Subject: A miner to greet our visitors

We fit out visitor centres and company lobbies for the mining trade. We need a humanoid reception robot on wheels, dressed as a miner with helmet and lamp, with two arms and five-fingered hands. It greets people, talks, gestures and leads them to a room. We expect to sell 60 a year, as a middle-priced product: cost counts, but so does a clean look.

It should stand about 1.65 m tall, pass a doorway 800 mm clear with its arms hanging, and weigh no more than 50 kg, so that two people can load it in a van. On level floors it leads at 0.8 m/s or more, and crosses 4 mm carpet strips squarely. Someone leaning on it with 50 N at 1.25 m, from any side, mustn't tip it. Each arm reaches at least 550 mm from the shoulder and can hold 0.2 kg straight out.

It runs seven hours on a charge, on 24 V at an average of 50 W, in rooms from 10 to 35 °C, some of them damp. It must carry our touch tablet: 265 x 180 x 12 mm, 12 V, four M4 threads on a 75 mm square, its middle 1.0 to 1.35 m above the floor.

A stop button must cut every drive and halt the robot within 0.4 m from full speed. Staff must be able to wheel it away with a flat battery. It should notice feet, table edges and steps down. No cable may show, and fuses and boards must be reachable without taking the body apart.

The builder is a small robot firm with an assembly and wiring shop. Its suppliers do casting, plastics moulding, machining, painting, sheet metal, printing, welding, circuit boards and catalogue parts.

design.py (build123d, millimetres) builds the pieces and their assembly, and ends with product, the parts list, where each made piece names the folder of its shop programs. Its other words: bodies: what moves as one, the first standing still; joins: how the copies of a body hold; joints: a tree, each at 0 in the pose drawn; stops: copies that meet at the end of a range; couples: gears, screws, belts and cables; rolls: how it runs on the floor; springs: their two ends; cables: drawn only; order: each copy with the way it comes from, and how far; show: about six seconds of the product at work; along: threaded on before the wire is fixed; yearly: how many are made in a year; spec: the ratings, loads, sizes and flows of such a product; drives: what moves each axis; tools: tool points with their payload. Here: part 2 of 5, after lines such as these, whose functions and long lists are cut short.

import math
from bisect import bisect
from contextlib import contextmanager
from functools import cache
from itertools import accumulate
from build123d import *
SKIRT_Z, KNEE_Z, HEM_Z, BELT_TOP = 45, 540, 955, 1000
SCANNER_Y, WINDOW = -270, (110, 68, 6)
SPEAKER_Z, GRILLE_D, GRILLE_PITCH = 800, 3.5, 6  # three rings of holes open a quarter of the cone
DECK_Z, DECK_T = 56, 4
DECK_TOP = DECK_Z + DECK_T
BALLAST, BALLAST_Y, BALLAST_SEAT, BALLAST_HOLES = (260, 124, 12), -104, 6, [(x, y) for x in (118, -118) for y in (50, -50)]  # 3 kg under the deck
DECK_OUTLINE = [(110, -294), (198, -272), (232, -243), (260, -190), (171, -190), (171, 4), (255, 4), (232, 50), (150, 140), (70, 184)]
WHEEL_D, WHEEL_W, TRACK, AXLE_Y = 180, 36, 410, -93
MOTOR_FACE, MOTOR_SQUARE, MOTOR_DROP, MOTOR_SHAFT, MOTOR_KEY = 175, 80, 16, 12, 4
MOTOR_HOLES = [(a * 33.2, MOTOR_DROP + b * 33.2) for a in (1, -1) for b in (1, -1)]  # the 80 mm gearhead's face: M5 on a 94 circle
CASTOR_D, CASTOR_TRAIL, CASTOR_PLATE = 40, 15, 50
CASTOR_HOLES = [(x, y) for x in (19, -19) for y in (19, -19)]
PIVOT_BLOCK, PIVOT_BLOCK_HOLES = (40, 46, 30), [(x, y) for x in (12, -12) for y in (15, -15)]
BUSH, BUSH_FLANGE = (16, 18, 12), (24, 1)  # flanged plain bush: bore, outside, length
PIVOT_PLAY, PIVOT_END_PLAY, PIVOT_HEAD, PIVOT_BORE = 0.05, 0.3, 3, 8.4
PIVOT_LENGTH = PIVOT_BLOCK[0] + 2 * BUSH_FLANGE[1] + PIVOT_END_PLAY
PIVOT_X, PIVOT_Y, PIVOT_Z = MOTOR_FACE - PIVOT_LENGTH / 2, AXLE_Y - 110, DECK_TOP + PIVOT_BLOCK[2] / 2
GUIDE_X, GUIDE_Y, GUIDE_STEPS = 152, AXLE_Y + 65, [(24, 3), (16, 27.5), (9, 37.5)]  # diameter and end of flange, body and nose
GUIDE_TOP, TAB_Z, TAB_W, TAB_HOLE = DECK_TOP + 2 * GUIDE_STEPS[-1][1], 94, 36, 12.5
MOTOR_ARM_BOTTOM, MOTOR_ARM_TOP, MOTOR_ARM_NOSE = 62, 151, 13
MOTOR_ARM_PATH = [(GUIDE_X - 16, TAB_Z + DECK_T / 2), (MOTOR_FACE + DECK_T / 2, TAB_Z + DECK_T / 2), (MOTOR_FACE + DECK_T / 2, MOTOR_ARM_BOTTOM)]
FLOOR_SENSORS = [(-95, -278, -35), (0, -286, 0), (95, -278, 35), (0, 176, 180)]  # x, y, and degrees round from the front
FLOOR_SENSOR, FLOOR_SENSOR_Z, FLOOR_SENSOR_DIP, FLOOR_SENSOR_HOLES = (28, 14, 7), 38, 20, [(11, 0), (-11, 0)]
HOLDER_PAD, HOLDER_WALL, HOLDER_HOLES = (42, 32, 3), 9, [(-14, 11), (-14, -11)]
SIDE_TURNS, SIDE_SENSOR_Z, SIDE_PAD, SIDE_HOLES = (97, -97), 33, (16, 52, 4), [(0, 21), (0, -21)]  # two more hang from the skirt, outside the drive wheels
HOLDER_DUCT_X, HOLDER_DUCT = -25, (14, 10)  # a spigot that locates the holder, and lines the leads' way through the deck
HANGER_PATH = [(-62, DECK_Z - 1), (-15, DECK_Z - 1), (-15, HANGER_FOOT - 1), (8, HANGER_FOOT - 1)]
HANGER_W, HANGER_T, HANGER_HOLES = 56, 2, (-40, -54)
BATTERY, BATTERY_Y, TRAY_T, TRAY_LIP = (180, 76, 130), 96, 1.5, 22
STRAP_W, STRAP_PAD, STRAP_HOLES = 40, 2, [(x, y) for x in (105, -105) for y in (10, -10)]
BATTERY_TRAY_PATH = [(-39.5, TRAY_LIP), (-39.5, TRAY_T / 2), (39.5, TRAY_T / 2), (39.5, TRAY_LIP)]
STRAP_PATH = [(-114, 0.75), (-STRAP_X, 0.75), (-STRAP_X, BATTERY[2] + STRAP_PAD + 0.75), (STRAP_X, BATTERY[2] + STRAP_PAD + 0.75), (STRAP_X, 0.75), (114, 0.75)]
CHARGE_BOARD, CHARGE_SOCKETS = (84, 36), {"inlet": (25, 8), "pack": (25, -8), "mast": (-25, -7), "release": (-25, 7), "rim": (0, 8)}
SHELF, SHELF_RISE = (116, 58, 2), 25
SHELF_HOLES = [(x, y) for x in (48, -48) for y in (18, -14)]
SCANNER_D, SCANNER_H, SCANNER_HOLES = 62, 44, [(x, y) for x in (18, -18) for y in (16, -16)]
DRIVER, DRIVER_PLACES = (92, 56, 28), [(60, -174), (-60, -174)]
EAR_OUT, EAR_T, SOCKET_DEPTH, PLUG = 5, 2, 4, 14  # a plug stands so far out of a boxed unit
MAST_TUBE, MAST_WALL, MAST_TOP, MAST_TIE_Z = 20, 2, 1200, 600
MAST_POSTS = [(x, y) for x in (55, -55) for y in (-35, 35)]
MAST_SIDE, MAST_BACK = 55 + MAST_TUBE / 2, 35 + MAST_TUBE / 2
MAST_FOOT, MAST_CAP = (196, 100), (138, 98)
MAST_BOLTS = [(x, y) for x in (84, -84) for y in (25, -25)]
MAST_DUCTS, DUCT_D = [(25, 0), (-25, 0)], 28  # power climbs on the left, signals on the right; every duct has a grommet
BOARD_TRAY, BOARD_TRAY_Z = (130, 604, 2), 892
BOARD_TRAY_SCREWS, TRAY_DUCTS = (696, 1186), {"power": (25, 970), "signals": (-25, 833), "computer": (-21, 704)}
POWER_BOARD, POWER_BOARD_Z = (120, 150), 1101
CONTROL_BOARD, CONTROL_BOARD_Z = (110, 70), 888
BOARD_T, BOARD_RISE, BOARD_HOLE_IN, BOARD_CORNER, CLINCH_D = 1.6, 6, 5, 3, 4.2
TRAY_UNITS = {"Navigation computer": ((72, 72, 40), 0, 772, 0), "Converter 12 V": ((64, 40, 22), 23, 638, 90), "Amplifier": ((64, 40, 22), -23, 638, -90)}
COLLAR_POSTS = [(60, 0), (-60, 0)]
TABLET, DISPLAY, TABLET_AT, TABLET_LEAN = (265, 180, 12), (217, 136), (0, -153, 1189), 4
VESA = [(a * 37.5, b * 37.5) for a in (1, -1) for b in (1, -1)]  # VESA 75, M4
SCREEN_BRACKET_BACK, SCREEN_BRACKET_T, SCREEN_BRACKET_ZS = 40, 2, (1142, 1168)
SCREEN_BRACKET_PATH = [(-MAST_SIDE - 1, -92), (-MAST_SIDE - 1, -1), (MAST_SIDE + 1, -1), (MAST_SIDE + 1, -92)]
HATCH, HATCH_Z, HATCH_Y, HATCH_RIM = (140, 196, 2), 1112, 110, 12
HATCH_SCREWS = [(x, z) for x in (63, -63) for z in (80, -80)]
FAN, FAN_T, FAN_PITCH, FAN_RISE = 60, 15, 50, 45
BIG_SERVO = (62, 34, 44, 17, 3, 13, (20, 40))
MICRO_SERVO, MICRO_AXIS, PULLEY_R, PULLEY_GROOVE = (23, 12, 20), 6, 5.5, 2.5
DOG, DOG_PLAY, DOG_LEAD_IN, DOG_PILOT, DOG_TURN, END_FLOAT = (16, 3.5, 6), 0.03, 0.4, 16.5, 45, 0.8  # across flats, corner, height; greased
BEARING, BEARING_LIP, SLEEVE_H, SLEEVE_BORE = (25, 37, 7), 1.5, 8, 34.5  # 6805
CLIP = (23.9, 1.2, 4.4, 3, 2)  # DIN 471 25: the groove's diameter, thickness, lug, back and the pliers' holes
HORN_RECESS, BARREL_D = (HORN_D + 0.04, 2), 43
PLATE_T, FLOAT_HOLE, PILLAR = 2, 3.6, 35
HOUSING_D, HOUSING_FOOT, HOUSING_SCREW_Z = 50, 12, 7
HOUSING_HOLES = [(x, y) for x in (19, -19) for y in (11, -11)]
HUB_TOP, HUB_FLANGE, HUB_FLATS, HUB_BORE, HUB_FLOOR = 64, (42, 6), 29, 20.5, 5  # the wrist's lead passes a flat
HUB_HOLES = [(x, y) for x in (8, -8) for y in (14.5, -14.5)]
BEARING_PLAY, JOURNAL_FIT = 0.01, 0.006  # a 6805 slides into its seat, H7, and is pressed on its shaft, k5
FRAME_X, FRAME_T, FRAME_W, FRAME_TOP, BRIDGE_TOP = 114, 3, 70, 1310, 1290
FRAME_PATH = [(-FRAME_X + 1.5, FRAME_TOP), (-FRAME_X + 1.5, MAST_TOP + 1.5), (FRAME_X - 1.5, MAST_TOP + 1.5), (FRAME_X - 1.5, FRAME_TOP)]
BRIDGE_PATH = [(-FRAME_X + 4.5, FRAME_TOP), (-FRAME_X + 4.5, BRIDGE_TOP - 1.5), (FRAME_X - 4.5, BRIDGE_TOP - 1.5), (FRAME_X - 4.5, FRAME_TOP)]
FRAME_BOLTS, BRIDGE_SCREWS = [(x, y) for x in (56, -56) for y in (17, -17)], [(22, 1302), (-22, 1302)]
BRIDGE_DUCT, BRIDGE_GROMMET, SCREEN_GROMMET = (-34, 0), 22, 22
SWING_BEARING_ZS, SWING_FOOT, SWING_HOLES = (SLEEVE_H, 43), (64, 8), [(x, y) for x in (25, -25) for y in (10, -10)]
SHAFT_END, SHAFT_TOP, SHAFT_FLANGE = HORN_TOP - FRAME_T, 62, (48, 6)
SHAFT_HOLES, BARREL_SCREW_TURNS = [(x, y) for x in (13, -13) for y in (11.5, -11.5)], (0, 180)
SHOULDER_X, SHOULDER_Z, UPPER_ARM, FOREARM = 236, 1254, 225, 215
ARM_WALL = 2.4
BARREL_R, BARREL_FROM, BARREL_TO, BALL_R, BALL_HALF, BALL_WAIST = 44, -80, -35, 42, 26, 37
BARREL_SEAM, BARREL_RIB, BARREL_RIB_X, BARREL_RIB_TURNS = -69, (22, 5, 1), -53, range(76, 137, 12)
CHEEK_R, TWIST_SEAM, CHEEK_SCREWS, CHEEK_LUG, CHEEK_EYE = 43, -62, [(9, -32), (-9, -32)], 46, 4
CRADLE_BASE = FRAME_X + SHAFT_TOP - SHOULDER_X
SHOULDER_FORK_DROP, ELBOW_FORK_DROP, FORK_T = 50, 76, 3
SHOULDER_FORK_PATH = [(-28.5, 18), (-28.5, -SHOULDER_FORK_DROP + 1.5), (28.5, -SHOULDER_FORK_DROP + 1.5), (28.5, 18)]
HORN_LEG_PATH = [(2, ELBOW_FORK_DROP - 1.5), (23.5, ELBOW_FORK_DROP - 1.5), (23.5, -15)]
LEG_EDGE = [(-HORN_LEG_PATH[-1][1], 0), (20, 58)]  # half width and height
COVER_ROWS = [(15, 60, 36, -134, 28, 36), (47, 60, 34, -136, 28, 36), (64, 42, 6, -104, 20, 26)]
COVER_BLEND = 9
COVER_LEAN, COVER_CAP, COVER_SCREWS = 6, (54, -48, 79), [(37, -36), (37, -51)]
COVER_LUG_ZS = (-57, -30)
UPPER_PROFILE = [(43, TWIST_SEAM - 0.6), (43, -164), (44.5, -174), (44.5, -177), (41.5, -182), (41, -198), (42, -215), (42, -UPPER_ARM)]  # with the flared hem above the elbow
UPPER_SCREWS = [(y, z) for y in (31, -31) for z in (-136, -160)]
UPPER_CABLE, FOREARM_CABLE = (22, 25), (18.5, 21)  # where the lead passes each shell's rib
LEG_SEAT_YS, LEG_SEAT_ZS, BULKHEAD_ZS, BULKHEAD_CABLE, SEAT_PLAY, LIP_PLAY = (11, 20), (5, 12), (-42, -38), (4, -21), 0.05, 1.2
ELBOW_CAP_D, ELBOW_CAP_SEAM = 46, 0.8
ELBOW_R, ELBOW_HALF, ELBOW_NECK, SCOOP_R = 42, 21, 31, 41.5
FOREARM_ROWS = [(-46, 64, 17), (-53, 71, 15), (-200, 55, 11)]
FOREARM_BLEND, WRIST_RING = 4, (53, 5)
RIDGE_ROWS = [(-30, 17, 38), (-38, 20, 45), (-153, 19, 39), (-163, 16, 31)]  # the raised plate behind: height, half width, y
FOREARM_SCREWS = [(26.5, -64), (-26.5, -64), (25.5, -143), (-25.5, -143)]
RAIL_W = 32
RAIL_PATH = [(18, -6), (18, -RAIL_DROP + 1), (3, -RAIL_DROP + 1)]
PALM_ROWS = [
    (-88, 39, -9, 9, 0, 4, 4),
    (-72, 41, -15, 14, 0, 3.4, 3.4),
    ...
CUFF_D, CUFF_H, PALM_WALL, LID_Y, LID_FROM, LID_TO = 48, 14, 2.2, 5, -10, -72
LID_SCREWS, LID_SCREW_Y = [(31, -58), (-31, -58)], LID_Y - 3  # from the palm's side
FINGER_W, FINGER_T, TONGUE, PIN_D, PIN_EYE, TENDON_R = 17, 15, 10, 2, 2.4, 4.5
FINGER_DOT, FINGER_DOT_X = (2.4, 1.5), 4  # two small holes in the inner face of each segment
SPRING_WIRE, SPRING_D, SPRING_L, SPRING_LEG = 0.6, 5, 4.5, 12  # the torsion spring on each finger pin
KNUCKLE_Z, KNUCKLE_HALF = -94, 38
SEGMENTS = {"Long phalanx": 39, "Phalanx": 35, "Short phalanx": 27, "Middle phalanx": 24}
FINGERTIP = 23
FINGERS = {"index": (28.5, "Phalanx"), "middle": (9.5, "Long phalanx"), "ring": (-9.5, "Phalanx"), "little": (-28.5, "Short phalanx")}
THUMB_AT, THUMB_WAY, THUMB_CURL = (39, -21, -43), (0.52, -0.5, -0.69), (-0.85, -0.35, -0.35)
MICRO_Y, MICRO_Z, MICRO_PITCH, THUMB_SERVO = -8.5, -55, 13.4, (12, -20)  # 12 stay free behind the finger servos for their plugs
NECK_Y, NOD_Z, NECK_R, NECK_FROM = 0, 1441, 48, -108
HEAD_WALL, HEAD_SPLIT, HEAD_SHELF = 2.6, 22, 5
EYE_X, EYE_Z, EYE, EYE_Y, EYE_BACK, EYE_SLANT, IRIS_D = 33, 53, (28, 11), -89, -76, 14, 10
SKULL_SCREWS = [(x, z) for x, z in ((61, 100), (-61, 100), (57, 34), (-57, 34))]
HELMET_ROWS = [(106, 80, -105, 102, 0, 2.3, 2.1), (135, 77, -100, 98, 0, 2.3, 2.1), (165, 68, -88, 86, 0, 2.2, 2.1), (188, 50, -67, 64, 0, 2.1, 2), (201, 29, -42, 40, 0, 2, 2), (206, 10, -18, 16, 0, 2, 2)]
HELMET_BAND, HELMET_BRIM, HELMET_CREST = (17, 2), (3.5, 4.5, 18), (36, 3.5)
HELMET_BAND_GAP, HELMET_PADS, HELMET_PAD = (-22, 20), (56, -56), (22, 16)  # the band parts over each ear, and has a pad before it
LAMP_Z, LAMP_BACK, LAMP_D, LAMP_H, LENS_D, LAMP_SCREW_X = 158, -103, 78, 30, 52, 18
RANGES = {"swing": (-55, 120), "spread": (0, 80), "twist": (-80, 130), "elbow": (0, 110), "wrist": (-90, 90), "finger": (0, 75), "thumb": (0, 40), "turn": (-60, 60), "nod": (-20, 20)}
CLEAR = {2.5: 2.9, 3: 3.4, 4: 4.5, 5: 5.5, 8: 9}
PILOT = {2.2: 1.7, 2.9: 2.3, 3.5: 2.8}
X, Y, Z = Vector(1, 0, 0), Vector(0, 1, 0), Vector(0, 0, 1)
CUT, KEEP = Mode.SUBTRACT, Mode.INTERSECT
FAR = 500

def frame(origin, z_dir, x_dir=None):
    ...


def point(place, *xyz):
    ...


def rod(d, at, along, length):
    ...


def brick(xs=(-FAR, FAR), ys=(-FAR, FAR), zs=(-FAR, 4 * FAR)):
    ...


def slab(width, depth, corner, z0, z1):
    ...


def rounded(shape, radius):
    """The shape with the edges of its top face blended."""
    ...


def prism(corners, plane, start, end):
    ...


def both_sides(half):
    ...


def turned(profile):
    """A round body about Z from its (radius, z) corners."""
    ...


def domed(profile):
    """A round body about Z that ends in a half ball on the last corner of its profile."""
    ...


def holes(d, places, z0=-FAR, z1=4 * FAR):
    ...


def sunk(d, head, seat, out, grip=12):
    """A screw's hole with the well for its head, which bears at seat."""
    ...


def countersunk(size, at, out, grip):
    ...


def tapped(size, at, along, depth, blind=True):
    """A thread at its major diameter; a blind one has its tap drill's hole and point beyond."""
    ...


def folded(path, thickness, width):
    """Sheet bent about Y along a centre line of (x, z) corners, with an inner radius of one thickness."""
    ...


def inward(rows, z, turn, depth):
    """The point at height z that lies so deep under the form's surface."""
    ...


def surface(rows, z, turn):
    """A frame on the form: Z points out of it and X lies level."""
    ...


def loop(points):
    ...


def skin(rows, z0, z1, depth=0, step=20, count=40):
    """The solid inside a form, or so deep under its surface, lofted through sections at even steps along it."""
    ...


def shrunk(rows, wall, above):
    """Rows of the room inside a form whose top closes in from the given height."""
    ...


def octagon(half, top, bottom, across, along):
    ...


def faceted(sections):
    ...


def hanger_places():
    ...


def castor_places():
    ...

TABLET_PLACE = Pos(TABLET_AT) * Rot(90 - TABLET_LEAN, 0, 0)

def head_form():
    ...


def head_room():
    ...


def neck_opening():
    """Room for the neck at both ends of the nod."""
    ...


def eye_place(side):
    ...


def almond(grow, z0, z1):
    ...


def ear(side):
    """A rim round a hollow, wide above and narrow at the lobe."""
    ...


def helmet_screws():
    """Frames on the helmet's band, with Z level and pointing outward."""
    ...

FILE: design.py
def make_face_shell():
    shelf = brick((-20, 20), (-FAR, 21), (ELBOW_FORK_DROP, ELBOW_FORK_DROP + HEAD_SHELF))
    ribs = [brick((s * 17, s * 20), (-FAR, 21), (ELBOW_FORK_DROP + 1, ELBOW_FORK_DROP + 20)) for s in (1, -1)]
    sockets = [eye_place(s) * slab(EYE[0] + 10, EYE[1] + 10, 4, EYE_Y - EYE_BACK, 20) for s in (1, -1)]
    bosses = [brick((x - math.copysign(5, x), x * 2), (HEAD_SPLIT - 14, HEAD_SPLIT + 1), (z - 5, z + 5)) for x, z in SKULL_SCREWS]
    with BuildPart() as part:
        add(head_form())
        add([ear(1), ear(-1)])
        add(brick(ys=(-FAR, HEAD_SPLIT)), mode=KEEP)
        add(head_room().cut(shelf, *ribs, *sockets, *bosses), mode=CUT)
        add(neck_opening(), mode=CUT)
        add([eye_place(s) * almond(0.2, EYE_Y - EYE_BACK - 1, 20) for s in (1, -1)], mode=CUT)
        add([*holes(CLEAR[3], HUB_HOLES, 70, 90), *holes(14, [(0, 0)], 70, 90), *[rod(PILOT[2.9], (x, HEAD_SPLIT + 1, z), -Y, 11) for x, z in SKULL_SCREWS]], mode=CUT)
    return part.part


def make_skull():
    bosses = [brick((x - math.copysign(5, x), x * 2), (HEAD_SPLIT - 1, FAR), (z - 5, z + 5)) for x, z in SKULL_SCREWS]
    pads = [place * rod(9, (0, 0, 0), -Z, 19) for place in helmet_screws()]
    with BuildPart() as part:
        add(head_form())
        add(brick(ys=(HEAD_SPLIT, FAR)), mode=KEEP)
        add(head_room().cut(*bosses, *pads), mode=CUT)
        add([place * rod(8, (0, 0, -6), -Z, 8) for place in helmet_screws()])
        add(neck_opening(), mode=CUT)
        add([sunk(3.3, 6.2, (x, HEAD_SPLIT + 3, z), Y) for x, z in SKULL_SCREWS] + [place * rod(PILOT[2.9], (0, 0, 0), -Z, 20) for place in helmet_screws()], mode=CUT)
    return part.part


def make_eye():
    """A translucent plug with a domed iris, lit by a lamp in its back."""
    back = EYE_Y - EYE_BACK
    with BuildPart() as part:
        add(almond(0, back, 0))
        add(slab(EYE[0] + 6, EYE[1] + 6, 3, back - 1.5, back))
        add(Solid.make_sphere(IRIS_D).moved(Pos(0, 0, 1.3 - IRIS_D)) & rod(IRIS_D, (0, 0, -1), Z, 4))
        add(rod(5.1, (0, 0, back - 2), Z, 9), mode=CUT)
    return part.part


LAMP_PLACE = Pos(0, LAMP_BACK, LAMP_Z) * Rot(90, 0, 0)


def make_helmet():
    rim, crown = HELMET_ROWS[0][0], HELMET_ROWS[-1][0]
    (band_h, band_proud), (brim_t, brim_out, peak), (crest_w, crest_h) = HELMET_BAND, HELMET_BRIM, HELMET_CREST
    brim = loop([inward(HELMET_ROWS, rim, turn, -brim_out) - Y * (peak - brim_out) * max(math.cos(math.radians(turn)), 0) ** 2 for turn in range(137, 497, 10)])
    crest = skin(HELMET_ROWS, rim + band_h, crown, step=12, count=24).moved(Pos(0, 0, crest_h)) & brick((-crest_w / 2, crest_w / 2))
    with BuildPart() as part:
        add(skin(HELMET_ROWS, rim, crown, step=12, count=32))
        add(crest)
        add(skin(HELMET_ROWS, rim + 1, rim + band_h, -band_proud, count=32) - brick(ys=HELMET_BAND_GAP, zs=(rim + 2 * brim_t, FAR)))
        add([surface(HELMET_ROWS, rim + band_h - 2, turn) * rounded(slab(*HELMET_PAD, 3, -2, band_proud + 0.8), 1.2) for turn in HELMET_PADS])
        add(Solid.extrude(Face(brim), Z * brim_t))
        add(LAMP_PLACE * rod(60, (0, 0, 0), -Z, 42))
        add(skin(shrunk(HELMET_ROWS, HEAD_WALL, 188), rim - 2, crown - HEAD_WALL, step=12, count=32).cut(*[place * rod(9, (0, 0, 0), -Z, 6) for place in helmet_screws()]), mode=CUT)
        add(LAMP_PLACE * rod(52, (0, 0, -3), -Z, 45), mode=CUT)
        add([LAMP_PLACE * hole for hole in holes(3.3, [(LAMP_SCREW_X, 0), (-LAMP_SCREW_X, 0)], -5, 1) + holes(12, [(0, 0)], -5, 1)], mode=CUT)
        add([place * sunk(3.3, 6.2, (0, 0, -2.5), Z) for place in helmet_screws()], mode=CUT)
    return part.part


def make_lamp_housing():
    r, lens = LAMP_D / 2, LENS_D / 2
    outside = [(r - 7, 0), (r - 1, 4), (r - 1, 15), (r, 16), (r, 21), (r - 1, 21.5), (r - 1, 22.5), (r, 23), (r, LAMP_H - 2), (r - 2, LAMP_H)]
    inside = [(r - 6, LAMP_H), (r - 7, LAMP_H - 5), (lens + 0.2, LAMP_H - 5), (lens + 0.2, LAMP_H - 7), (lens - 2, LAMP_H - 7), (lens - 2, 10), (8, 3), (2.6, 3), (2.6, 0)]
    with BuildPart() as part:
        add(turned(outside + inside))
        add(holes(7, [(LAMP_SCREW_X, 0), (-LAMP_SCREW_X, 0)], 1, 11))
        add(holes(PILOT[2.9], [(LAMP_SCREW_X, 0), (-LAMP_SCREW_X, 0)], -1, 9), mode=CUT)
    return part.part


def make_lamp_lens():
    with BuildPart() as part:
        with BuildSketch():
            Circle(LENS_D / 2)
        extrude(amount=3)
    return part.part


# ---------------------------------------------------------------- Arm shells
# Shoulder and upper arm are drawn about the shoulder's centre with X outward, the forearm about the elbow.
def barrel_screws():
    """Frames on the rim of the shoulder shaft's flange, with Z pointing outward."""
    return [Pos(CRADLE_BASE - SHAFT_FLANGE[1] / 2, 0, 0) * Rot(180 + turn, 0, 0) * Pos(0, 0, SHAFT_FLANGE[0] / 2) for turn in BARREL_SCREW_TURNS]


def barrel_and_ball(depth):
    """About Z: the barrel with a seam and a rim, the waist and the ball, so deep under their surface."""
    r, waist, ball, end = BARREL_R - depth, BALL_WAIST - depth, BALL_R - depth, BARREL_TO - depth
    seam = [(r, BARREL_SEAM - 0.8), (r - 0.8, BARREL_SEAM), (r, BARREL_SEAM + 0.8)] * (not depth)
    corners = [(0, ball), (0, BARREL_FROM - depth), (r, BARREL_FROM - depth), *seam, (r, end - 1.2), (r - 1.2, end), (waist, end), (waist, -math.sqrt(ball**2 - waist**2))]
    side = Wire.make_polygon([(a, 0, b) for a, b in corners], close=False)
    dome = Edge.make_three_point_arc((waist, 0, corners[-1][1]), (ball, 0, 0), (0, 0, ball))
    return Solid.revolve(Face(Wire([*side.edges(), dome])), 360, Axis.Z).rotate(Axis.Z, 7)


def make_shoulder_shell():
    """The ribbed barrel and the ball, slid over the spread servo."""
    along_x, wall, (length, width, rise) = Rot(0, 90, 0), ARM_WALL, BARREL_RIB
    end_walls = [brick((BARREL_TO - wall, 0), (s * (BALL_HALF - wall), s * FAR)) - rod(60, (0, -60, 0), Y, 120) for s in (1, -1)]
    bosses = [place * rod(10, (0, 0, 0.05), Z, 25) for place in barrel_screws()]
    rib = Pos(BARREL_RIB_X, 0, BARREL_R) * rounded(slab(length, width, 2, -1, rise), 0.8)
    with BuildPart() as part:
        add(along_x * barrel_and_ball(0))
        add([Rot(s * turn, 0, 0) * rib for s in (1, -1) for turn in BARREL_RIB_TURNS])
        add((along_x * barrel_and_ball(wall)).cut(*end_walls, *bosses), mode=CUT)
        add([brick((BARREL_TO, FAR), (s * BALL_HALF, s * FAR)) for s in (1, -1)], mode=CUT)
        add(brick((BARREL_TO - wall - 1, 0), (-BALL_HALF - 1.6, BALL_HALF + 1.6), (-18.6, 18.6)), mode=CUT)
        add(prism([(0, 0), (17, -48), (60, -48), (60, 35)], Plane.XZ, -4, 4), mode=CUT)  # the cable's slot
        add(rod(44, (BARREL_TO, 0, -28), -Z, 30) & brick((-FAR, BARREL_TO - wall - 0.5)), mode=CUT)
        add([place * sunk(CLEAR[3], 6.2, (0, 0, 3.5), Z) for place in barrel_screws()], mode=CUT)
    return part.part


def cheek():
    """The half of the shoulder's fork cover that lies at +Y."""
    leg = SHOULDER_FORK_PATH[-1][0] + FORK_T / 2
    bosses = [rod(9, (x, leg, z), Y, 20) for x, z in CHEEK_SCREWS]
    with BuildPart() as part:
        add(domed([(CHEEK_R, TWIST_SEAM), (CHEEK_R, -25), (CHEEK_R - 0.7, -24.3), (CHEEK_R, -23.6), (CHEEK_R, 0)]))
        add(brick((27, 42), (15, CHEEK_LUG), COVER_LUG_ZS))
        add(domed([(CHEEK_R - ARM_WALL, TWIST_SEAM - 1), (CHEEK_R - ARM_WALL, 0)]).cut(*bosses), mode=CUT)
        add(brick(ys=(0.1, FAR)), mode=KEEP)
        add([brick(ys=(-1, BALL_HALF + 0.6), zs=(-16, FAR)), brick((-FAR, 0), (-1, BALL_HALF + 0.6), (-44, FAR))], mode=CUT)
        add(prism([(BARREL_TO + 1, 0), (BARREL_TO + 1, -45), (-45, -57), (-60, -57), (-60, 0)], Plane.XZ, -60, 60), mode=CUT)
        add([sunk(CLEAR[3], 6.2, (x, leg + 3, z), Y) for x, z in CHEEK_SCREWS] + [rod(PILOT[2.2], (x, CHEEK_LUG + 1, z), -Y, 10) for x, z in COVER_SCREWS], mode=CUT)
        add(rod(CHEEK_EYE, (0, 0, 0), Y, 2 * CHEEK_R), mode=CUT)
    return part.part


def make_cheek_a():
    return cheek()


def make_cheek_b():
    with BuildPart() as part:
        add(mirror(cheek(), Plane.XZ, mode=Mode.PRIVATE))
    return part.part


def make_shoulder_cover():
    """The faceted shield with its round cap."""
    (cap_d, cap_z, cap_x), wall = COVER_CAP, ARM_WALL
    lean = Pos(0, 0, cap_z) * Rot(0, -COVER_LEAN, 0) * Pos(0, 0, -cap_z)
    outer = faceted([(Plane.YZ.offset(x), octagon(*rest)) for x, *rest in COVER_ROWS])
    room = faceted([(Plane.YZ.offset(x - shift), octagon(half - wall, top - wall, bottom + wall, across - 1, along - 1)) for (x, half, top, bottom, across, along), shift in zip(COVER_ROWS, (1, 1, wall))])
    pads = [brick((32, 44), (s * (CHEEK_LUG + 0.1), s * 70), COVER_LUG_ZS) for s in (1, -1)]
    face = COVER_ROWS[-1][0]
    cap = rounded(turned([(0, face - 1), (cap_d / 2 + 4, face - 1), (cap_d / 2 + 1, face + 1.5), (cap_d / 2, face + 4), (cap_d / 2, cap_x), (0, cap_x)]), 4)
    with BuildPart() as part:
        add(lean * outer.fillet(COVER_BLEND, outer.edges() - outer.faces().sort_by(Axis.X)[0].edges()))
        add(lean * frame((0, 0, cap_z), X) * cap)
        add([(lean * room).cut(*pads), lean * frame((0, 0, cap_z), X) * rounded(rod(cap_d - 2 * wall, Z * 50, Z, cap_x - 50 - wall), 4 - wall)], mode=CUT)
        add(rod(2 * CHEEK_R + 3, (0, 0, 10), -Z, 200), mode=CUT)
        add(Rot(0, RANGES["spread"][1] - 90, 0) * rod(2 * BARREL_R + 3, (0, 0, 0), Z, 100), mode=CUT)
        add([sunk(2.6, 4.8, (x, s * (CHEEK_LUG + 3), z), Y * s, 4) for x, z in COVER_SCREWS for s in (1, -1)], mode=CUT)
    return part.part


UPPER_FLANGE_Z = ELBOW_FORK_DROP - UPPER_ARM + HUB_FLANGE[1] / 2


def cable_notch(place, width):
    """Open toward the link's axis, so that the shell closes over a lead that is laid already."""
    reach = Vector(place).length
    return Rot(0, 0, math.degrees(math.atan2(place[1], place[0]))) * Pos(reach / 2, 0) * slab(reach + width, width, width / 2 - 0.5, -FAR, 0)


def anchor_lug(gap):
    return brick((-5 - gap, 5 + gap), (HUB_FLANGE[0] / 2 + 0.1 - 4 * gap, HUB_FLANGE[0] / 2 + 7 + gap), (UPPER_FLANGE_Z - 5 - gap, UPPER_FLANGE_Z + 5 + gap))


@cache
def upper_arm_shell():
    """The tube with its lip under the cheeks, a rib round the hub's flange, and the two cups of the elbow, which are seated on the fork's legs."""
    wall, top, lip = ARM_WALL, UPPER_PROFILE[0][1], CHEEK_R - ARM_WALL - LIP_PLAY
    outer = domed([(lip, top + 4), (lip, top), *UPPER_PROFILE])
    room = domed([(lip - 1.6, top + 5), (lip - 1.6, top - 2), (UPPER_PROFILE[0][0] - wall, top - 5), *[(r - wall, z) for r, z in UPPER_PROFILE[1:]]])
    rib = rod(100, (0, 0, UPPER_FLANGE_Z - 2), Z, 4).fuse(anchor_lug(0)) - rod(HUB_FLANGE[0] + 0.1, (0, 0, -FAR), Z, FAR) - cable_notch(UPPER_CABLE, 9)
    bosses = [rod(9, (-38, y, z), X, 50).fuse(brick((-38, 12), (y, y * 2), (z - 2, z + 2))) for y, z in UPPER_SCREWS]
    elbow = Pos(0, 0, -UPPER_ARM)
    flexed = elbow * Rot(-RANGES["elbow"][1], 0, 0)
    ball = lambda r: elbow * Rot(35, 0, 0) * Rot(0, 90, 0) * Solid.make_sphere(r)
    scoop = lambda depth: (flexed * rod(2 * (SCOOP_R + depth), (0, 0, -5), -Z, 90)).cut(ball(ELBOW_R - 0.6 - depth), elbow * brick(zs=(-FAR, 6 - depth)), brick(ys=(-17 + depth, FAR)))
    slot = elbow * brick((-ELBOW_HALF - 0.6, ELBOW_HALF + 0.6), zs=(-FAR, 14))
    span = HORN_LEG_PATH[-1][0] + FORK_T / 2 + SEAT_PLAY
    legs = prism(both_sides([(y + SEAT_PLAY, z) for y, z in LEG_EDGE]), Plane.YZ, -span, span)
    seats = [elbow * (brick((-50, 50), [s * y for y in LEG_SEAT_YS], LEG_SEAT_ZS) - legs) for s in (1, -1)]
    caps = elbow * Rot(0, 90, 0) * washer(ELBOW_CAP_D + 2 * ELBOW_CAP_SEAM, ELBOW_CAP_D, -50, 50)
    with BuildPart() as part:
        add(outer)
        add(room.cut(rib, *bosses, *seats).cut(scoop(wall)), mode=CUT)
        add(caps - domed([(r - ELBOW_CAP_SEAM, z) for r, z in UPPER_PROFILE]), mode=CUT)
        add(slot, mode=CUT)
        add(scoop(0), mode=CUT)
        add(ball(ELBOW_R + 0.7) & brick((-ELBOW_HALF - 0.6, ELBOW_HALF + 0.6), zs=(10 - UPPER_ARM, 0)), mode=CUT)
        add(elbow * brick((-25.5, 25.5), (-21, 21), (13, ELBOW_FORK_DROP)), mode=CUT)
        add(sunk(CLEAR[3], 6.2, (0, HUB_FLANGE[0] / 2 + 4, UPPER_FLANGE_Z), Y), mode=CUT)
    return part.part


def make_upper_arm_a():
    """The half at +X, with the lug that is screwed to the hub."""
    with BuildPart() as part:
        add(upper_arm_shell())
        add(brick(xs=(-FAR, 0)) - anchor_lug(0), mode=CUT)
        add([rod(PILOT[2.9], (-1, y, z), X, 10) for y, z in UPPER_SCREWS], mode=CUT)
    return part.part


def make_upper_arm_b():
    with BuildPart() as part:
        add(upper_arm_shell())
        add([brick(xs=(0, FAR)), anchor_lug(0.3)], mode=CUT)
        add([sunk(3.3, 6.2, (-3, y, z), -X) for y, z in UPPER_SCREWS], mode=CUT)
    return part.part


WRIST_SCREW_Z = HUB_TOP - FOREARM - HOUSING_SCREW_Z


def forearm_form(depth):
    """Elbow ball, neck, eight-sided shaft, wrist ring and the raised plate behind, so deep under their surface."""
    rows = [(z - depth * (k == 0) - 0.3 * depth * (k == 1) + depth * (k == 2), width / 2 - depth, corner - 0.6 * depth) for k, (z, width, corner) in enumerate(FOREARM_ROWS)]
    ridge = [(z + depth * way, half - depth, y - depth) for (z, half, y), way in zip(RIDGE_ROWS, (-1, -0.5, 0.3, 1))]
    shaft = faceted([(Plane.XY.offset(z), octagon(half, half, -half, corner, corner)) for z, half, corner in rows])
    ends, end = shaft.faces().sort_by(Axis.Z), FOREARM_ROWS[-1][0]
    with BuildPart() as part:
        Sphere(ELBOW_R - depth, rotation=(0, 90, 0))
        add(rod(2 * (ELBOW_NECK - depth), (0, 0, -10), -Z, 45).rotate(Axis.Z, 90))
        add(shaft if depth else shaft.fillet(FOREARM_BLEND, shaft.edges() - ends[0].edges() - ends[-1].edges()))
        add(rod(CUFF_D + 1.4 if depth else WRIST_RING[0], (0, 0, end + ARM_WALL + 1), -Z, ARM_WALL + 1 + WRIST_RING[1] + depth).rotate(Axis.Z, 90))
        add(faceted([(Plane.XY.offset(z), both_sides([(half, 12), (half, y - 3), (half - 3, y)])) for z, half, y in ridge]))
    return part.part


@cache
def forearm_shell():
    saddle = rod(80, (0, 0, WRIST_SCREW_Z - 5), Z, 8.4) - rod(HOUSING_D + 0.1, (0, 0, -FAR), Z, FAR) - cable_notch(FOREARM_CABLE, 6)
    wide, deep = RAIL_PATH[0][0] + PLATE_T / 2 + SEAT_PLAY, RAIL_W / 2 + SEAT_PLAY
    bulkhead = brick(zs=BULKHEAD_ZS) - brick((-wide, wide), (-deep, deep)) - cable_notch(BULKHEAD_CABLE, 10)
    bosses = [rod(8, (x, -11, z), Y, 50).fuse(brick((x, x * 2), (-11, 39), (z - 2, z + 2))) for x, z in FOREARM_SCREWS]
    with BuildPart() as part:
        add(forearm_form(0))
        add(forearm_form(ARM_WALL).cut(saddle, bulkhead, *bosses), mode=CUT)
        add([rod(2 * math.sqrt(ELBOW_R**2 - ELBOW_HALF**2) + 1.5, (s * ELBOW_HALF, 0, 0), X * s, 30) for s in (1, -1)], mode=CUT)
    return part.part


def make_forearm_front():
    with BuildPart() as part:
        add(forearm_shell())
        add(brick(ys=(-FAR, 0)), mode=KEEP)
        add([rod(PILOT[2.2], (x, 1, z), -Y, 9) for x, z in FOREARM_SCREWS], mode=CUT)
    return part.part


def make_forearm_back():
    with BuildPart() as part:
        add(forearm_shell())
        add(brick(ys=(0, FAR)), mode=KEEP)
        add([sunk(2.6, 4.8, (x, 3, z), Y) for x, z in FOREARM_SCREWS] + [sunk(CLEAR[3], 6.2, (0, HOUSING_D / 2 + 2, WRIST_SCREW_Z), Y)], mode=CUT)
    return part.part


# ---------------------------------------------------------------- Hand
# A segment hangs along -Z from its pin, which lies along X, and curls toward -Y.
KNUCKLE_R = FINGER_T / 2
REACH = KNUCKLE_R + 0.5
THUMB_PLACE = frame(THUMB_AT, -Vector(THUMB_WAY), Vector(THUMB_CURL).cross(-Vector(THUMB_WAY)) * -1)


def pin_hole(d, z=0, length=FINGER_W + 2):
    return rod(d, (-length / 2, 0, z), X, length)


def fork_slot():
    return brick((-TONGUE / 2 - 0.3, TONGUE / 2 + 0.3), (-15, 15), (-15, REACH))


def leg_slot(way):
    """Takes a spring's leg, which presses on its wall at the finger's back."""
    back = (SPRING_D + SPRING_WIRE) / 2
    return brick((-SPRING_L / 2 - 0.3, SPRING_L / 2 + 0.3), (back - 1, back), (0, way * (SPRING_LEG + 1)))


def tendon_way(z0, z1):
    return holes(1.8, [(0, -TENDON_R)], z0, z1)


def segment(length, tip):
    with BuildPart() as part:
        add(brick((-FINGER_W / 2, FINGER_W / 2), (-KNUCKLE_R, KNUCKLE_R), (-length - KNUCKLE_R * (not tip), -4.5)))
        fillet(faces().sort_by(Axis.Z)[0].edges().filter_by(Axis.X), KNUCKLE_R - 0.1)
        fillet([e for e in edges() if abs(e.center().X) > FINGER_W / 2 - 0.1 and e.center().Z < -5], 6 if tip else 3)
        add([pin_hole(2 * REACH), brick(ys=(-FAR, 0), zs=(-REACH, FAR))], mode=CUT)
        add([pin_hole(FINGER_T, length=TONGUE), brick((-TONGUE / 2, TONGUE / 2), (0.4 - KNUCKLE_R, KNUCKLE_R - 0.4), (-REACH - 1, 0))])
        add(brick((-TONGUE / 2, TONGUE / 2), (0, 5), (0, REACH - 0.1)))  # the heel stops the joint when it is straight
        add([brick((-SPRING_L / 2 - 0.4, SPRING_L / 2 + 0.4), (-FAR, SPRING_D / 2 + 0.8), (-REACH, FAR)), leg_slot(-1)], mode=CUT)  # the spring's pocket
        add(pin_hole(PIN_EYE), mode=CUT)
        add([rod(FINGER_DOT[0], (s * FINGER_DOT_X, FINGER_DOT[1] - KNUCKLE_R, -length / 2), -Y, 2 * FINGER_DOT[1]) for s in (1, -1)], mode=CUT)
        if tip:
            add([*tendon_way(-17, -REACH + 1), rod(3, (0, -TENDON_R - 1, -17), Y, 15)], mode=CUT)  # the well for the tendon's knot
        else:
            add([Pos(0, 0, -length) * fork_slot(), Pos(0, 0, -length) * leg_slot(1), pin_hole(PIN_D, -length), *tendon_way(-length, -REACH + 1)], mode=CUT)
    return part.part


def make_long_phalanx():
    return segment(SEGMENTS["Long phalanx"], False)


def make_phalanx():
    return segment(SEGMENTS["Phalanx"], False)


def make_short_phalanx():
    return segment(SEGMENTS["Short phalanx"], False)


def make_middle_phalanx():
    return segment(SEGMENTS["Middle phalanx"], False)


def make_fingertip():
    return segment(FINGERTIP, True)


def micro_places(side=1):
    """Where each digit's servo lies in the palm, with its pulley on the palm's side, where the tendons run."""
    places = {name: frame((side * MICRO_PITCH * (1.5 - k), MICRO_Y, MICRO_Z), -Y, X) for k, name in enumerate(FINGERS)}
    return places | {"thumb": frame((side * THUMB_SERVO[0], MICRO_Y, THUMB_SERVO[1]), -Y, Z * side)}


def thumb_place(side):
    at, way, curl = (Vector(side * x, y, z) for x, y, z in (THUMB_AT, THUMB_WAY, THUMB_CURL))
    return frame(at, -way, curl.cross(way))


def digits(side):
    """Each digit's root in the hand, and its segments."""
    fingers = {name: (Pos(side * x, 0, KNUCKLE_Z), [first, "Middle phalanx", "Fingertip"]) for name, (x, first) in FINGERS.items()}
    return {"thumb": (thumb_place(side), ["Short phalanx", "Fingertip"])} | fingers


def tendon_guide(side, name):
    """Which way the pulley winds, its frame where the line leaves it along X, and the line's way through the palm: an eye in the groove's plane, then the root joint."""
    pulley, mouth = micro_places(side)[name] * Pos(0, 0, PULLEY_GROOVE), point(digits(side)[name][0], 0, -TENDON_R, REACH)
    sense, (x, y, _) = math.copysign(1, mouth.X), point(pulley.inverse(), *mouth)
    leaving = pulley * Rot(0, 0, math.degrees(math.atan2(y, x) - sense * math.asin(PULLEY_R / math.hypot(x, y))))
    return sense, leaving, [point(leaving, 0, sense * PULLEY_R, 0), point(leaving, 2 * PULLEY_R, sense * PULLEY_R, 0), mouth]

def take_up(angle):
    """The line that one joint gives up as it bends: it spans the joint as a chord between two mouths."""
    half = math.radians(angle / 2)
    return 2 * REACH - 2 * (REACH * math.cos(half) - TENDON_R * math.sin(half))


def lid_zone(gap):
    return brick(ys=(LID_Y, FAR), zs=(LID_TO + gap, LID_FROM - gap))


@cache
def palm_form():
    return skin(PALM_ROWS, PALM_ROWS[0][0], 0, step=10, count=32)


@cache
def palm_room():
    return skin(PALM_ROWS, LID_TO + 2, -4, PALM_WALL, step=10, count=32)


def lid_bosses():
    return [rod(7.5, (x, -30, z), Y, 60) for x, z in LID_SCREWS]


def thumb_root():
    """The ball of the thumb, which ends in a fork."""
    with BuildPart() as part:
        for at, size in (((-3, -8, 40), (26, 20, 9.5)), ((-1, -2, 22), (31, 26, 12)), ((0, 0, REACH), (FINGER_W + 1, FINGER_T + 1, 6))):
            with BuildSketch(Plane(origin=at)):
                RectangleRounded(*size)
        loft()
        add([pin_hole(FINGER_T, length=FINGER_W), brick((-FINGER_W / 2, FINGER_W / 2), (0.3 - KNUCKLE_R, KNUCKLE_R - 0.3), (0, REACH + 1))])
    return THUMB_PLACE * part.part


@cache
def make_left_palm():
    length, width, height = MICRO_SERVO
    seat = brick((-28, 28), (-FAR, MICRO_Y + 6), (LID_TO, THUMB_SERVO[1] + width / 2 + 2))
    pockets = [place * brick((-width / 2 - 0.2, width / 2 + 0.2), (-MICRO_AXIS - 0.2, length - MICRO_AXIS + 0.2), (-height, 0)) for place in micro_places().values()]
    wells = [place * rod(2 * PULLEY_R + 3, (0, 0, -height), Z, height + 2 * PULLEY_GROOVE + 0.2) for place in micro_places().values()]
    guides = [tendon_guide(1, name)[2] for name in digits(1)]
    roots = [root for root, _ in digits(1).values()]
    with BuildPart() as part:
        add(palm_form())
        add([rod(CUFF_D, (0, 0, -1), Z, CUFF_H + 1), thumb_root()])
        add([pin_hole(FINGER_T, KNUCKLE_Z, 2 * KNUCKLE_HALF), brick((-KNUCKLE_HALF, KNUCKLE_HALF), (0.3 - KNUCKLE_R, KNUCKLE_R - 0.3), (KNUCKLE_Z, KNUCKLE_Z + 9))])
        add(palm_room().cut(seat, *lid_bosses()), mode=CUT)
        add([lid_zone(0), *pockets], mode=CUT)
        add(wells, mode=CUT)
        add(Pos(-HUB_FLATS / 2 - 1, 0) * slab(10, 22, 4.5, -8, 1), mode=CUT)  # the lead's way in
        add(turned([(0, -8), (10, -8), (10, 0), (HUB_FLANGE[0] / 2 + 0.2, 0), (HUB_FLANGE[0] / 2 + 0.2, CUFF_H - 1), (HUB_FLANGE[0] / 2 + 1, CUFF_H + 0.1), (0, CUFF_H + 0.1)]), mode=CUT)
        add([root * slot for root in roots for slot in (fork_slot(), leg_slot(1))], mode=CUT)
        add([rod(2.4, a - (b - a).normalized(), b - a, (b - a).length + 2.5) for _, a, b in guides], mode=CUT)
        add([rod(2, a, b - a, (b - a).length) for a, b, _ in guides], mode=CUT)
        add([pin_hole(PIN_EYE, KNUCKLE_Z, 90), THUMB_PLACE * pin_hole(PIN_D, length=24)], mode=CUT)
        add([countersunk(3, (0, s * CUFF_D / 2, HUB_FLANGE[1] / 2), Y * s, 5) for s in (1, -1)] + [sunk(2.6, 4.8, (x, LID_SCREW_Y, z), -Y) for x, z in LID_SCREWS], mode=CUT)
    return part.part


@cache
def make_left_hand_cover():
    """Its ribs hold the five servos down in their pockets."""
    top = MICRO_Y + MICRO_SERVO[2]
    ribs = [brick((-26, 26), (top, FAR), (MICRO_Z + 11, MICRO_Z + 15)), brick((THUMB_SERVO[0] - 15, THUMB_SERVO[0] - 11), (top, FAR), (THUMB_SERVO[1] - 6, THUMB_SERVO[1] + 6))]
    with BuildPart() as part:
        add(palm_form())
        add(lid_zone(0.3), mode=KEEP)
        add(palm_room().cut(*ribs, *lid_bosses()), mode=CUT)
        add([rod(PILOT[2.2], (x, LID_SCREW_Y, z), Y, 10.2) for x, z in LID_SCREWS], mode=CUT)
    return part.part


def make_right_palm():
    with BuildPart() as part:
        add(mirror(make_left_palm(), Plane.YZ, mode=Mode.PRIVATE))
    return part.part


def make_right_hand_cover():
    with BuildPart() as part:
        add(mirror(make_left_hand_cover(), Plane.YZ, mode=Mode.PRIVATE))
    return part.part


# ---------------------------------------------------------------- Chassis and mast
# A list of taps gives each thread's size, mouth, direction and depth, and whether it is blind.
def ears(size):
    return [(s * (size[0] / 2 + EAR_OUT), 0) for s in (1, -1)]


def shifted(places, x, y):
    return [(x + a, y + b) for a, b in places]


def through(size, places, top, thickness):
    return [(size, Vector(x, y, top), -Z, thickness + 0.5, False) for x, y in places]


def cut_threads(taps):
    add([tapped(*tap) for tap in taps], mode=CUT)


def bored(listed):
    """Plain holes, listed as diameter, mouth, direction and depth."""
    add([rod(d, at - along, along, depth + 1) for d, at, along, depth in listed], mode=CUT)


def holder_places():
    """Frames on the floor, with X the way that each floor sensor looks."""
    return [Pos(x, y) * Rot(0, 0, turn - 90) for x, y, turn in FLOOR_SENSORS]


def on_deck(places, pattern):
    return [tuple(point(place, x, y, 0))[:2] for place in places for x, y in pattern]


def deck_taps():
    m5 = [(s * GUIDE_X, GUIDE_Y) for s in (1, -1)]
    m4 = on_deck(castor_places(), CASTOR_HOLES) + on_deck(hanger_places(), [(x, 0) for x in HANGER_HOLES]) + shifted(STRAP_HOLES, 0, BATTERY_Y) + shifted(BALLAST_HOLES, 0, BALLAST_Y)
    m4 += [p for s in (1, -1) for p in shifted(PIVOT_BLOCK_HOLES, s * PIVOT_X, PIVOT_Y)]
    m3 = shifted(SHELF_HOLES, 0, SCANNER_Y) + [p for place in DRIVER_PLACES for p in shifted(ears(DRIVER), *place)] + on_deck(holder_places(), HOLDER_HOLES)
    return [tap for size, places in ((5, m5), (4, m4), (3, m3)) for tap in through(size, places, DECK_T, DECK_T)]


def make_chassis_plate():
    with BuildPart() as part:
        with BuildSketch():
            Polygon(*both_sides(DECK_OUTLINE), align=None)
            fillet(vertices(), 8)
            with Locations(*castor_places()):
                RectangleRounded(CASTOR_PLATE + 2, CASTOR_PLATE + 4, 7)
        extrude(amount=DECK_T)
        add(holes(HOLDER_DUCT[0] + 0.4, on_deck(holder_places(), [(HOLDER_DUCT_X, 0)])), mode=CUT)
        add(holes(CLEAR[8], MAST_BOLTS) + holes(60, [(0, 0)]), mode=CUT)  # cooling air enters in the middle
        cut_threads(deck_taps())
    return part.part


def make_ballast_plate():
    """Hangs under the deck, with its screws' heads in wells."""
    top = BALLAST[2]
    with BuildPart() as part:
        add(slab(*BALLAST[:2], 8, 0, top))
        add([sunk(CLEAR[4], 8.4, (x, y, top - BALLAST_SEAT), -Z) for x, y in BALLAST_HOLES], mode=CUT)
    return part.part


# A motor arm is drawn at its place, with y = 0 in the middle of its tab.
def motor_arm_bores(side=1):
    eyes = [(CLEAR[5], AXLE_Y + y, WHEEL_D / 2 + z) for y, z in MOTOR_HOLES] + [(PIVOT_BORE, PIVOT_Y, PIVOT_Z)]
    return [(d, Vector(side * (MOTOR_FACE + DECK_T), y - GUIDE_Y, z), X * -side, DECK_T + 4) for d, y, z in eyes]


@cache
def make_left_motor_arm():
    axle, nose, relief = AXLE_Y - GUIDE_Y, PIVOT_Y - GUIDE_Y - MOTOR_ARM_NOSE, -TAB_W / 2 - DECK_T
    neck, shoulder = TAB_Z - 2 * DECK_T, PIVOT_Z + MOTOR_ARM_NOSE
    outline = [(nose, MOTOR_ARM_BOTTOM), (0, MOTOR_ARM_BOTTOM), (0, neck), (relief, neck), (relief, MOTOR_ARM_TOP), (2 * axle - relief, MOTOR_ARM_TOP), (nose, shoulder)]
    with BuildPart() as part:
        with BuildSketch(Plane.YZ.offset(MOTOR_FACE)):
            Polygon(*outline, align=None)
            fillet([v for v in vertices() if v.X < axle or v.Y > TAB_Z], 6)
        extrude(amount=DECK_T)
        add(folded(MOTOR_ARM_PATH, DECK_T, TAB_W))
        add(cross_holes(DECK_T, [(relief + DECK_T / 2, neck)]) + cross_holes(28, [(axle, WHEEL_D / 2)]) + holes(TAB_HOLE, [(GUIDE_X, 0)]), mode=CUT)
        bored(motor_arm_bores())
    return part.part


def make_right_motor_arm():
    with BuildPart() as part:
        add(mirror(make_left_motor_arm(), Plane.YZ, mode=Mode.PRIVATE))
    return part.part


def motor_arm_range():
    """The angles at which the tab meets the far edge of the lower guide's shoulder, and of the upper one's."""
    body_d, body_h = GUIDE_STEPS[1]
    far = GUIDE_Y + body_d / 2 - PIVOT_Y
    meets = lambda stop, face: math.degrees(math.atan2(stop, far) - math.asin(face / math.hypot(stop, far)))
    return meets(DECK_TOP + body_h - PIVOT_Z, TAB_Z - PIVOT_Z), meets(GUIDE_TOP - body_h - PIVOT_Z, TAB_Z + DECK_T - PIVOT_Z)


def block_countersinks():
    return [(4, Vector(x, y, PIVOT_BLOCK[2] / 2), Z) for x, y in PIVOT_BLOCK_HOLES]


def make_pivot_block():
    """Its countersunk screws square it to the deck."""
    with BuildPart() as part:
        Box(*PIVOT_BLOCK)
        add(cross_holes(BUSH[1], [(0, 0)]), mode=CUT)
        chamfer(edges().filter_by(GeomType.CIRCLE), 0.5)
        add([countersunk(*sink, PIVOT_BLOCK[2] + 1) for sink in block_countersinks()], mode=CUT)
    return part.part


def pivot_outside():
    r, rim = (BUSH[0] - PIVOT_PLAY) / 2, BUSH_FLANGE[0] / 2
    return [(r - 0.4, 0), (r, 0.4), (r, PIVOT_LENGTH), (rim, PIVOT_LENGTH), (rim, PIVOT_LENGTH + PIVOT_HEAD)]


def make_pivot_sleeve():
    """Bolted to the motor arm, it turns in the block's two bushes."""
    with BuildPart() as part:
        add(turned([(PIVOT_BORE / 2, 0), *pivot_outside(), (PIVOT_BORE / 2, PIVOT_LENGTH + PIVOT_HEAD)]))
    return part.part


def make_spring_guide():
    with BuildPart() as part:
        add(turned([(CLEAR[5] / 2, 0), *barrel_profile(GUIDE_STEPS, 0), (CLEAR[5] / 2, GUIDE_STEPS[-1][1])]))
    return part.part


SENSOR_SEAT = frame((0, 0, FLOOR_SENSOR_Z), X.rotate(Axis.Y, FLOOR_SENSOR_DIP), Y)
SIDE_SEAT = Pos(0, 0, SIDE_SENSOR_Z - FLOOR_SENSOR_Z) * SENSOR_SEAT


def make_sensor_holder():
    (length, width, thick), duct = HOLDER_PAD, [(HOLDER_DUCT_X, 0)]
    with BuildPart() as part:
        add(Pos(8 - length / 2, 0) * slab(length, width, 1, DECK_Z - thick, DECK_Z))
        add(SENSOR_SEAT * brick((-width / 2, width / 2), (-FLOOR_SENSOR[1] / 2, 30), (-HOLDER_WALL, 0)) & brick(zs=(0, DECK_Z)))
        add(holes(HOLDER_DUCT[0], duct, DECK_Z, DECK_TOP + 1))
        chamfer(faces().sort_by(Axis.Z)[-1].edges(), 0.6)
        add([*holes(HOLDER_DUCT[1], duct), SENSOR_SEAT * slab(16, 9, 1, -HOLDER_WALL - 1, 1)], mode=CUT)
        add(holes(CLEAR[3], HOLDER_HOLES) + [SENSOR_SEAT * hole for hole in holes(PILOT[2.2], FLOOR_SENSOR_HOLES, -HOLDER_WALL - 1, 1)], mode=CUT)
    return part.part


def make_side_holder():
    """Hangs a floor sensor under the skirt's flange."""
    (length, width, thick), half = SIDE_PAD, HOLDER_PAD[1] / 2
    with BuildPart() as part:
        add(slab(length, width, 2, SKIRT_Z - thick, SKIRT_Z))
        add(SIDE_SEAT * brick((-half, half), (-FLOOR_SENSOR[1] / 2, 30), (-HOLDER_WALL, 0)) & brick(zs=(0, SKIRT_Z)))
        add(SIDE_SEAT * slab(16, 9, 1, -HOLDER_WALL - 1, 1), mode=CUT)
        add(holes(CLEAR[4], SIDE_HOLES) + [SIDE_SEAT * hole for hole in holes(PILOT[2.2], FLOOR_SENSOR_HOLES, -HOLDER_WALL - 1, 1)], mode=CUT)
    return part.part


def make_skirt_hanger():
    with BuildPart() as part:
        add(folded(HANGER_PATH, HANGER_T, HANGER_W))
        fillet([e for face in (faces().sort_by(Axis.X)[k] for k in (0, -1)) for e in face.edges().filter_by(Axis.Z)], 4)
        add(holes(CLEAR[4], [(x, 0) for x in (0, *HANGER_HOLES)]), mode=CUT)
    return part.part


def make_battery_tray():
    """A channel that lies across the robot; the strap's screws pass through it."""
    with BuildPart() as part:
        add(folded(BATTERY_TRAY_PATH, TRAY_T, 2 * STRAP_PATH[-1][0]))
        add(holes(CLEAR[4], [(y, x) for x, y in STRAP_HOLES]), mode=CUT)
    return part.part


def strap_bores():
    return [(CLINCH_D, Vector(x, y, BATTERY[2] + STRAP_PAD + TRAY_T), -Z, TRAY_T + 3) for x, y in board_holes(CHARGE_BOARD)]


def make_battery_strap():
    with BuildPart() as part:
        add(folded(STRAP_PATH, TRAY_T, STRAP_W))
        add(holes(CLEAR[4], STRAP_HOLES), mode=CUT)
        bored(strap_bores())
    return part.part


def make_scanner_shelf():
    with BuildPart() as part:
        add(slab(*SHELF[:2], 4, 0, SHELF[2]))
        add(holes(CLEAR[3], SHELF_HOLES + SCANNER_HOLES), mode=CUT)
    return part.part


TUBE_FROM, TUBE_TO = DECK_TOP + DECK_T, MAST_TOP - DECK_T


def tube_taps():
    half = MAST_TUBE / 2
    across = [(4, Vector(half, 0, z - TUBE_FROM), -X, MAST_TUBE + 0.5, False) for z in (SPEAKER_Z, *SCREEN_BRACKET_ZS)]
    return across + [(4, Vector(0, half, z - TUBE_FROM), -Y, MAST_TUBE + 0.5, False) for z in BOARD_TRAY_SCREWS]


def make_mast_tube():
    with BuildPart() as part:
        with BuildSketch():
            RectangleRounded(MAST_TUBE, MAST_TUBE, MAST_WALL + 1)
            RectangleRounded(MAST_TUBE - 2 * MAST_WALL, MAST_TUBE - 2 * MAST_WALL, 1, mode=CUT)
        extrude(amount=TUBE_TO - TUBE_FROM)
        cut_threads(tube_taps())
    return part.part


def make_mast_foot():
    with BuildPart() as part:
        add(slab(*MAST_FOOT, 6, 0, DECK_T))
        add(holes(CLEAR[8], MAST_BOLTS) + holes(60, [(0, 0)]), mode=CUT)
    return part.part


def make_mast_tie():
    """Fits between the four tubes and guides the two cable runs."""
    (x, y), half = MAST_POSTS[1], MAST_TUBE / 2
    with BuildPart() as part:
        with BuildSketch():
            Rectangle(2 * (x - half), 2 * y + MAST_TUBE - 8)
            with Locations(*MAST_DUCTS):
                Circle(DUCT_D / 2, mode=CUT)
        extrude(amount=DECK_T)
    return part.part


def cap_taps():
    return through(4, FRAME_BOLTS, DECK_T, DECK_T)


def make_mast_cap():
    with BuildPart() as part:
        add(slab(*MAST_CAP, 6, 0, DECK_T))
        add(holes(DUCT_D, MAST_DUCTS), mode=CUT)  # cooling air rises through it
        cut_threads(cap_taps())
    return part.part


# The tray is drawn flat, as seen from behind; X runs against the robot's.
def board_holes(size):
    return [(a * (size[0] / 2 - BOARD_HOLE_IN), b * (size[1] / 2 - BOARD_HOLE_IN)) for a in (1, -1) for b in (1, -1)]


def standoff_places():
    return shifted(board_holes(POWER_BOARD), 0, POWER_BOARD_Z - BOARD_TRAY_Z) + shifted(board_holes(CONTROL_BOARD), 0, CONTROL_BOARD_Z - BOARD_TRAY_Z)


def unit_place(piece):
    _, x, z, turn = TRAY_UNITS[piece]
    return Pos(-x, z - BOARD_TRAY_Z, BOARD_TRAY[2]) * Rot(0, 0, turn)


def module_nuts():
    return [tuple(point(unit_place(piece), *ear, 0))[:2] for piece, (size, *_) in TRAY_UNITS.items() for ear in ears(size)]


def tray_ducts():
    return [(-x, z - BOARD_TRAY_Z) for x, z in TRAY_DUCTS.values()]


def tablet_access():
    """Where a driver passes the tray on its way to the tablet's lower screws."""
    screws = [point(TABLET_PLACE, x, y, 0) for x, y in VESA if y < 0]
    return [(p.X, p.Z - (MAST_BACK - p.Y) * math.tan(math.radians(TABLET_LEAN)) - BOARD_TRAY_Z) for p in screws]


def tray_bores():
    return [(CLINCH_D, Vector(x, y, BOARD_TRAY[2]), -Z, BOARD_TRAY[2] + 3) for x, y in standoff_places() + module_nuts()]


def tray_screws():
    return [(x, z - BOARD_TRAY_Z) for x, _ in MAST_POSTS[::2] for z in BOARD_TRAY_SCREWS]


def make_board_tray():
    with BuildPart() as part:
        add(slab(*BOARD_TRAY[:2], 5, 0, BOARD_TRAY[2]))
        add(holes(CLEAR[4], tray_screws()), mode=CUT)
        bored(tray_bores())
        add(holes(DUCT_D, tray_ducts()) + holes(14, tablet_access()), mode=CUT)
    return part.part


def circuit_board(size):
    with BuildPart() as part:
        add(slab(*size, BOARD_CORNER, 0, BOARD_T))
        add(holes(3.2, board_holes(size)), mode=CUT)
    return part.part


def make_power_board():
    return circuit_board(POWER_BOARD)


def make_control_board():
    return circuit_board(CONTROL_BOARD)


def make_charge_board():
    return circuit_board(CHARGE_BOARD)


SCREEN_BRACKET_PLACE = TABLET_PLACE * Pos(0, 0, -SCREEN_BRACKET_BACK)


def make_screen_bracket():
    legs = [point(SCREEN_BRACKET_PLACE.inverse(), -100, MAST_POSTS[0][1], z) for z in SCREEN_BRACKET_ZS]
    with BuildPart() as part:
        add(folded(SCREEN_BRACKET_PATH, SCREEN_BRACKET_T, 100))
        add(prism([(50, -16), (0, -54), (0, -100), (60, -100), (60, -16)], Plane.YZ, -100, 100), mode=CUT)
        add(holes(CLEAR[4], VESA) + holes(SCREEN_GROMMET, [(0, 0)]) + [rod(CLEAR[4], p, X, 200) for p in legs], mode=CUT)
    return part.part


def fan_holes():
    return [(a * FAN_PITCH / 2, FAN_RISE + b * FAN_PITCH / 2) for a in (1, -1) for b in (1, -1)]


def make_hatch():
    with BuildPart() as part:
        with BuildSketch():
            RectangleRounded(*HATCH[:2], 8)
            for rise in range(-24, 25, 8):
                with Locations((0, FAN_RISE + rise)):
                    SlotOverall(round(2 * math.sqrt(29**2 - rise**2)), 4, mode=CUT)
        extrude(amount=HATCH[2])
        add(holes(CLEAR[3], HATCH_SCREWS) + holes(CLEAR[4], fan_holes()), mode=CUT)
    return part.part


# ---------------------------------------------------------------- Shoulder frame and joints
def servo_holes(servo):
    *_, across, along = servo
    return [(s * across, y) for s in (1, -1) for y in along]


def swing_place(side):
    """On the frame's outer face, with Z along the arm's swing axis and Y downward."""
    return frame((side * FRAME_X, 0, SHOULDER_Z), X * side, Y * -side)


def bridge_holes(d):
    return [rod(d, (-FAR, y, z), X, 2 * FAR) for y, z in BRIDGE_SCREWS]


def frame_countersinks():
    return [(3, point(swing_place(s), x, y, 0), X * s) for s in (1, -1) for x, y in servo_holes(BIG_SERVO)]


def make_shoulder_frame():
    with BuildPart() as part:
        add(folded(FRAME_PATH, FRAME_T, FRAME_W))
        fillet(edges().filter_by(Axis.X).group_by(Axis.Z)[-1], 8)
        add(holes(CLEAR[4], FRAME_BOLTS) + holes(DUCT_D, MAST_DUCTS) + bridge_holes(CLEAR[3]), mode=CUT)
        add([swing_place(s) * hole for s in (1, -1) for hole in holes(BEARING[0] + 2, [(0, 0)], -5, 1) + holes(CLEAR[4], SWING_HOLES, -5, 1)], mode=CUT)
        add([countersunk(*sink, 5) for sink in frame_countersinks()], mode=CUT)
    return part.part


NECK_SERVO_PLACE = frame((0, NECK_Y, BRIDGE_TOP + PILLAR), Z, -Y)


def bridge_taps():
    return [(3, Vector(s * (FRAME_X - FRAME_T), y, z), X * -s, FRAME_T + 0.5, False) for s in (1, -1) for y, z in BRIDGE_SCREWS]


def make_neck_bridge():
    with BuildPart() as part:
        add(folded(BRIDGE_PATH, FRAME_T, FRAME_W))
        fillet(edges().filter_by(Axis.X).group_by(Axis.Z)[-1], 8)
        add([NECK_SERVO_PLACE * hole for hole in holes(CLEAR[3], HOUSING_HOLES, -50, 0)] + holes(4, COLLAR_POSTS) + holes(BRIDGE_GROMMET, [BRIDGE_DUCT]), mode=CUT)
        cut_threads(bridge_taps())
    return part.part


# Profiles of the turned pieces, as (radius, z) from the servo's end outward
def seat_profile(start, bearing_zs):
    """A bore with a lead-in, the seat of both bearings and the lip that they stop on."""
    r, lip = (BEARING[1] + BEARING_PLAY) / 2, bearing_zs[1] + BEARING[2]
    return [(r + 0.5, start), (r, start + 1), (r, lip), (r - BEARING_LIP, lip), (r - BEARING_LIP, lip + BEARING_LIP)]


def journal_profile(horn_top, bearing_zs):
    """A shaft with a lead-in, the groove of its circlip, the seat of both bearings and their shoulder."""
    r, (groove_d, clip_t, *_), start = (BEARING[0] + JOURNAL_FIT) / 2, CLIP, horn_top - HORN_RECESS[1]
    groove, shoulder = bearing_zs[0] - clip_t - 0.1, bearing_zs[1] + BEARING[2]
    return [(r - 0.6, start), (r, start + 0.6), (r, groove), (groove_d / 2, groove), (groove_d / 2, bearing_zs[0]), (r, bearing_zs[0]), (r, shoulder), (r + 1, shoulder)]


def recess_profile(horn_top):
    """The pilot that takes the horn's rim."""
    d, depth = HORN_RECESS
    return [(d / 2 + 0.4, horn_top - depth), (d / 2, horn_top - depth + 0.4), (d / 2, horn_top + END_FLOAT)]


def flange_profile(r, flange, top):
    rim, under = flange[0] / 2, top - flange[1]
    return [(r, under), (rim - 0.4, under), (rim, under + 0.4), (rim, top - 0.4), (rim - 0.4, top)]
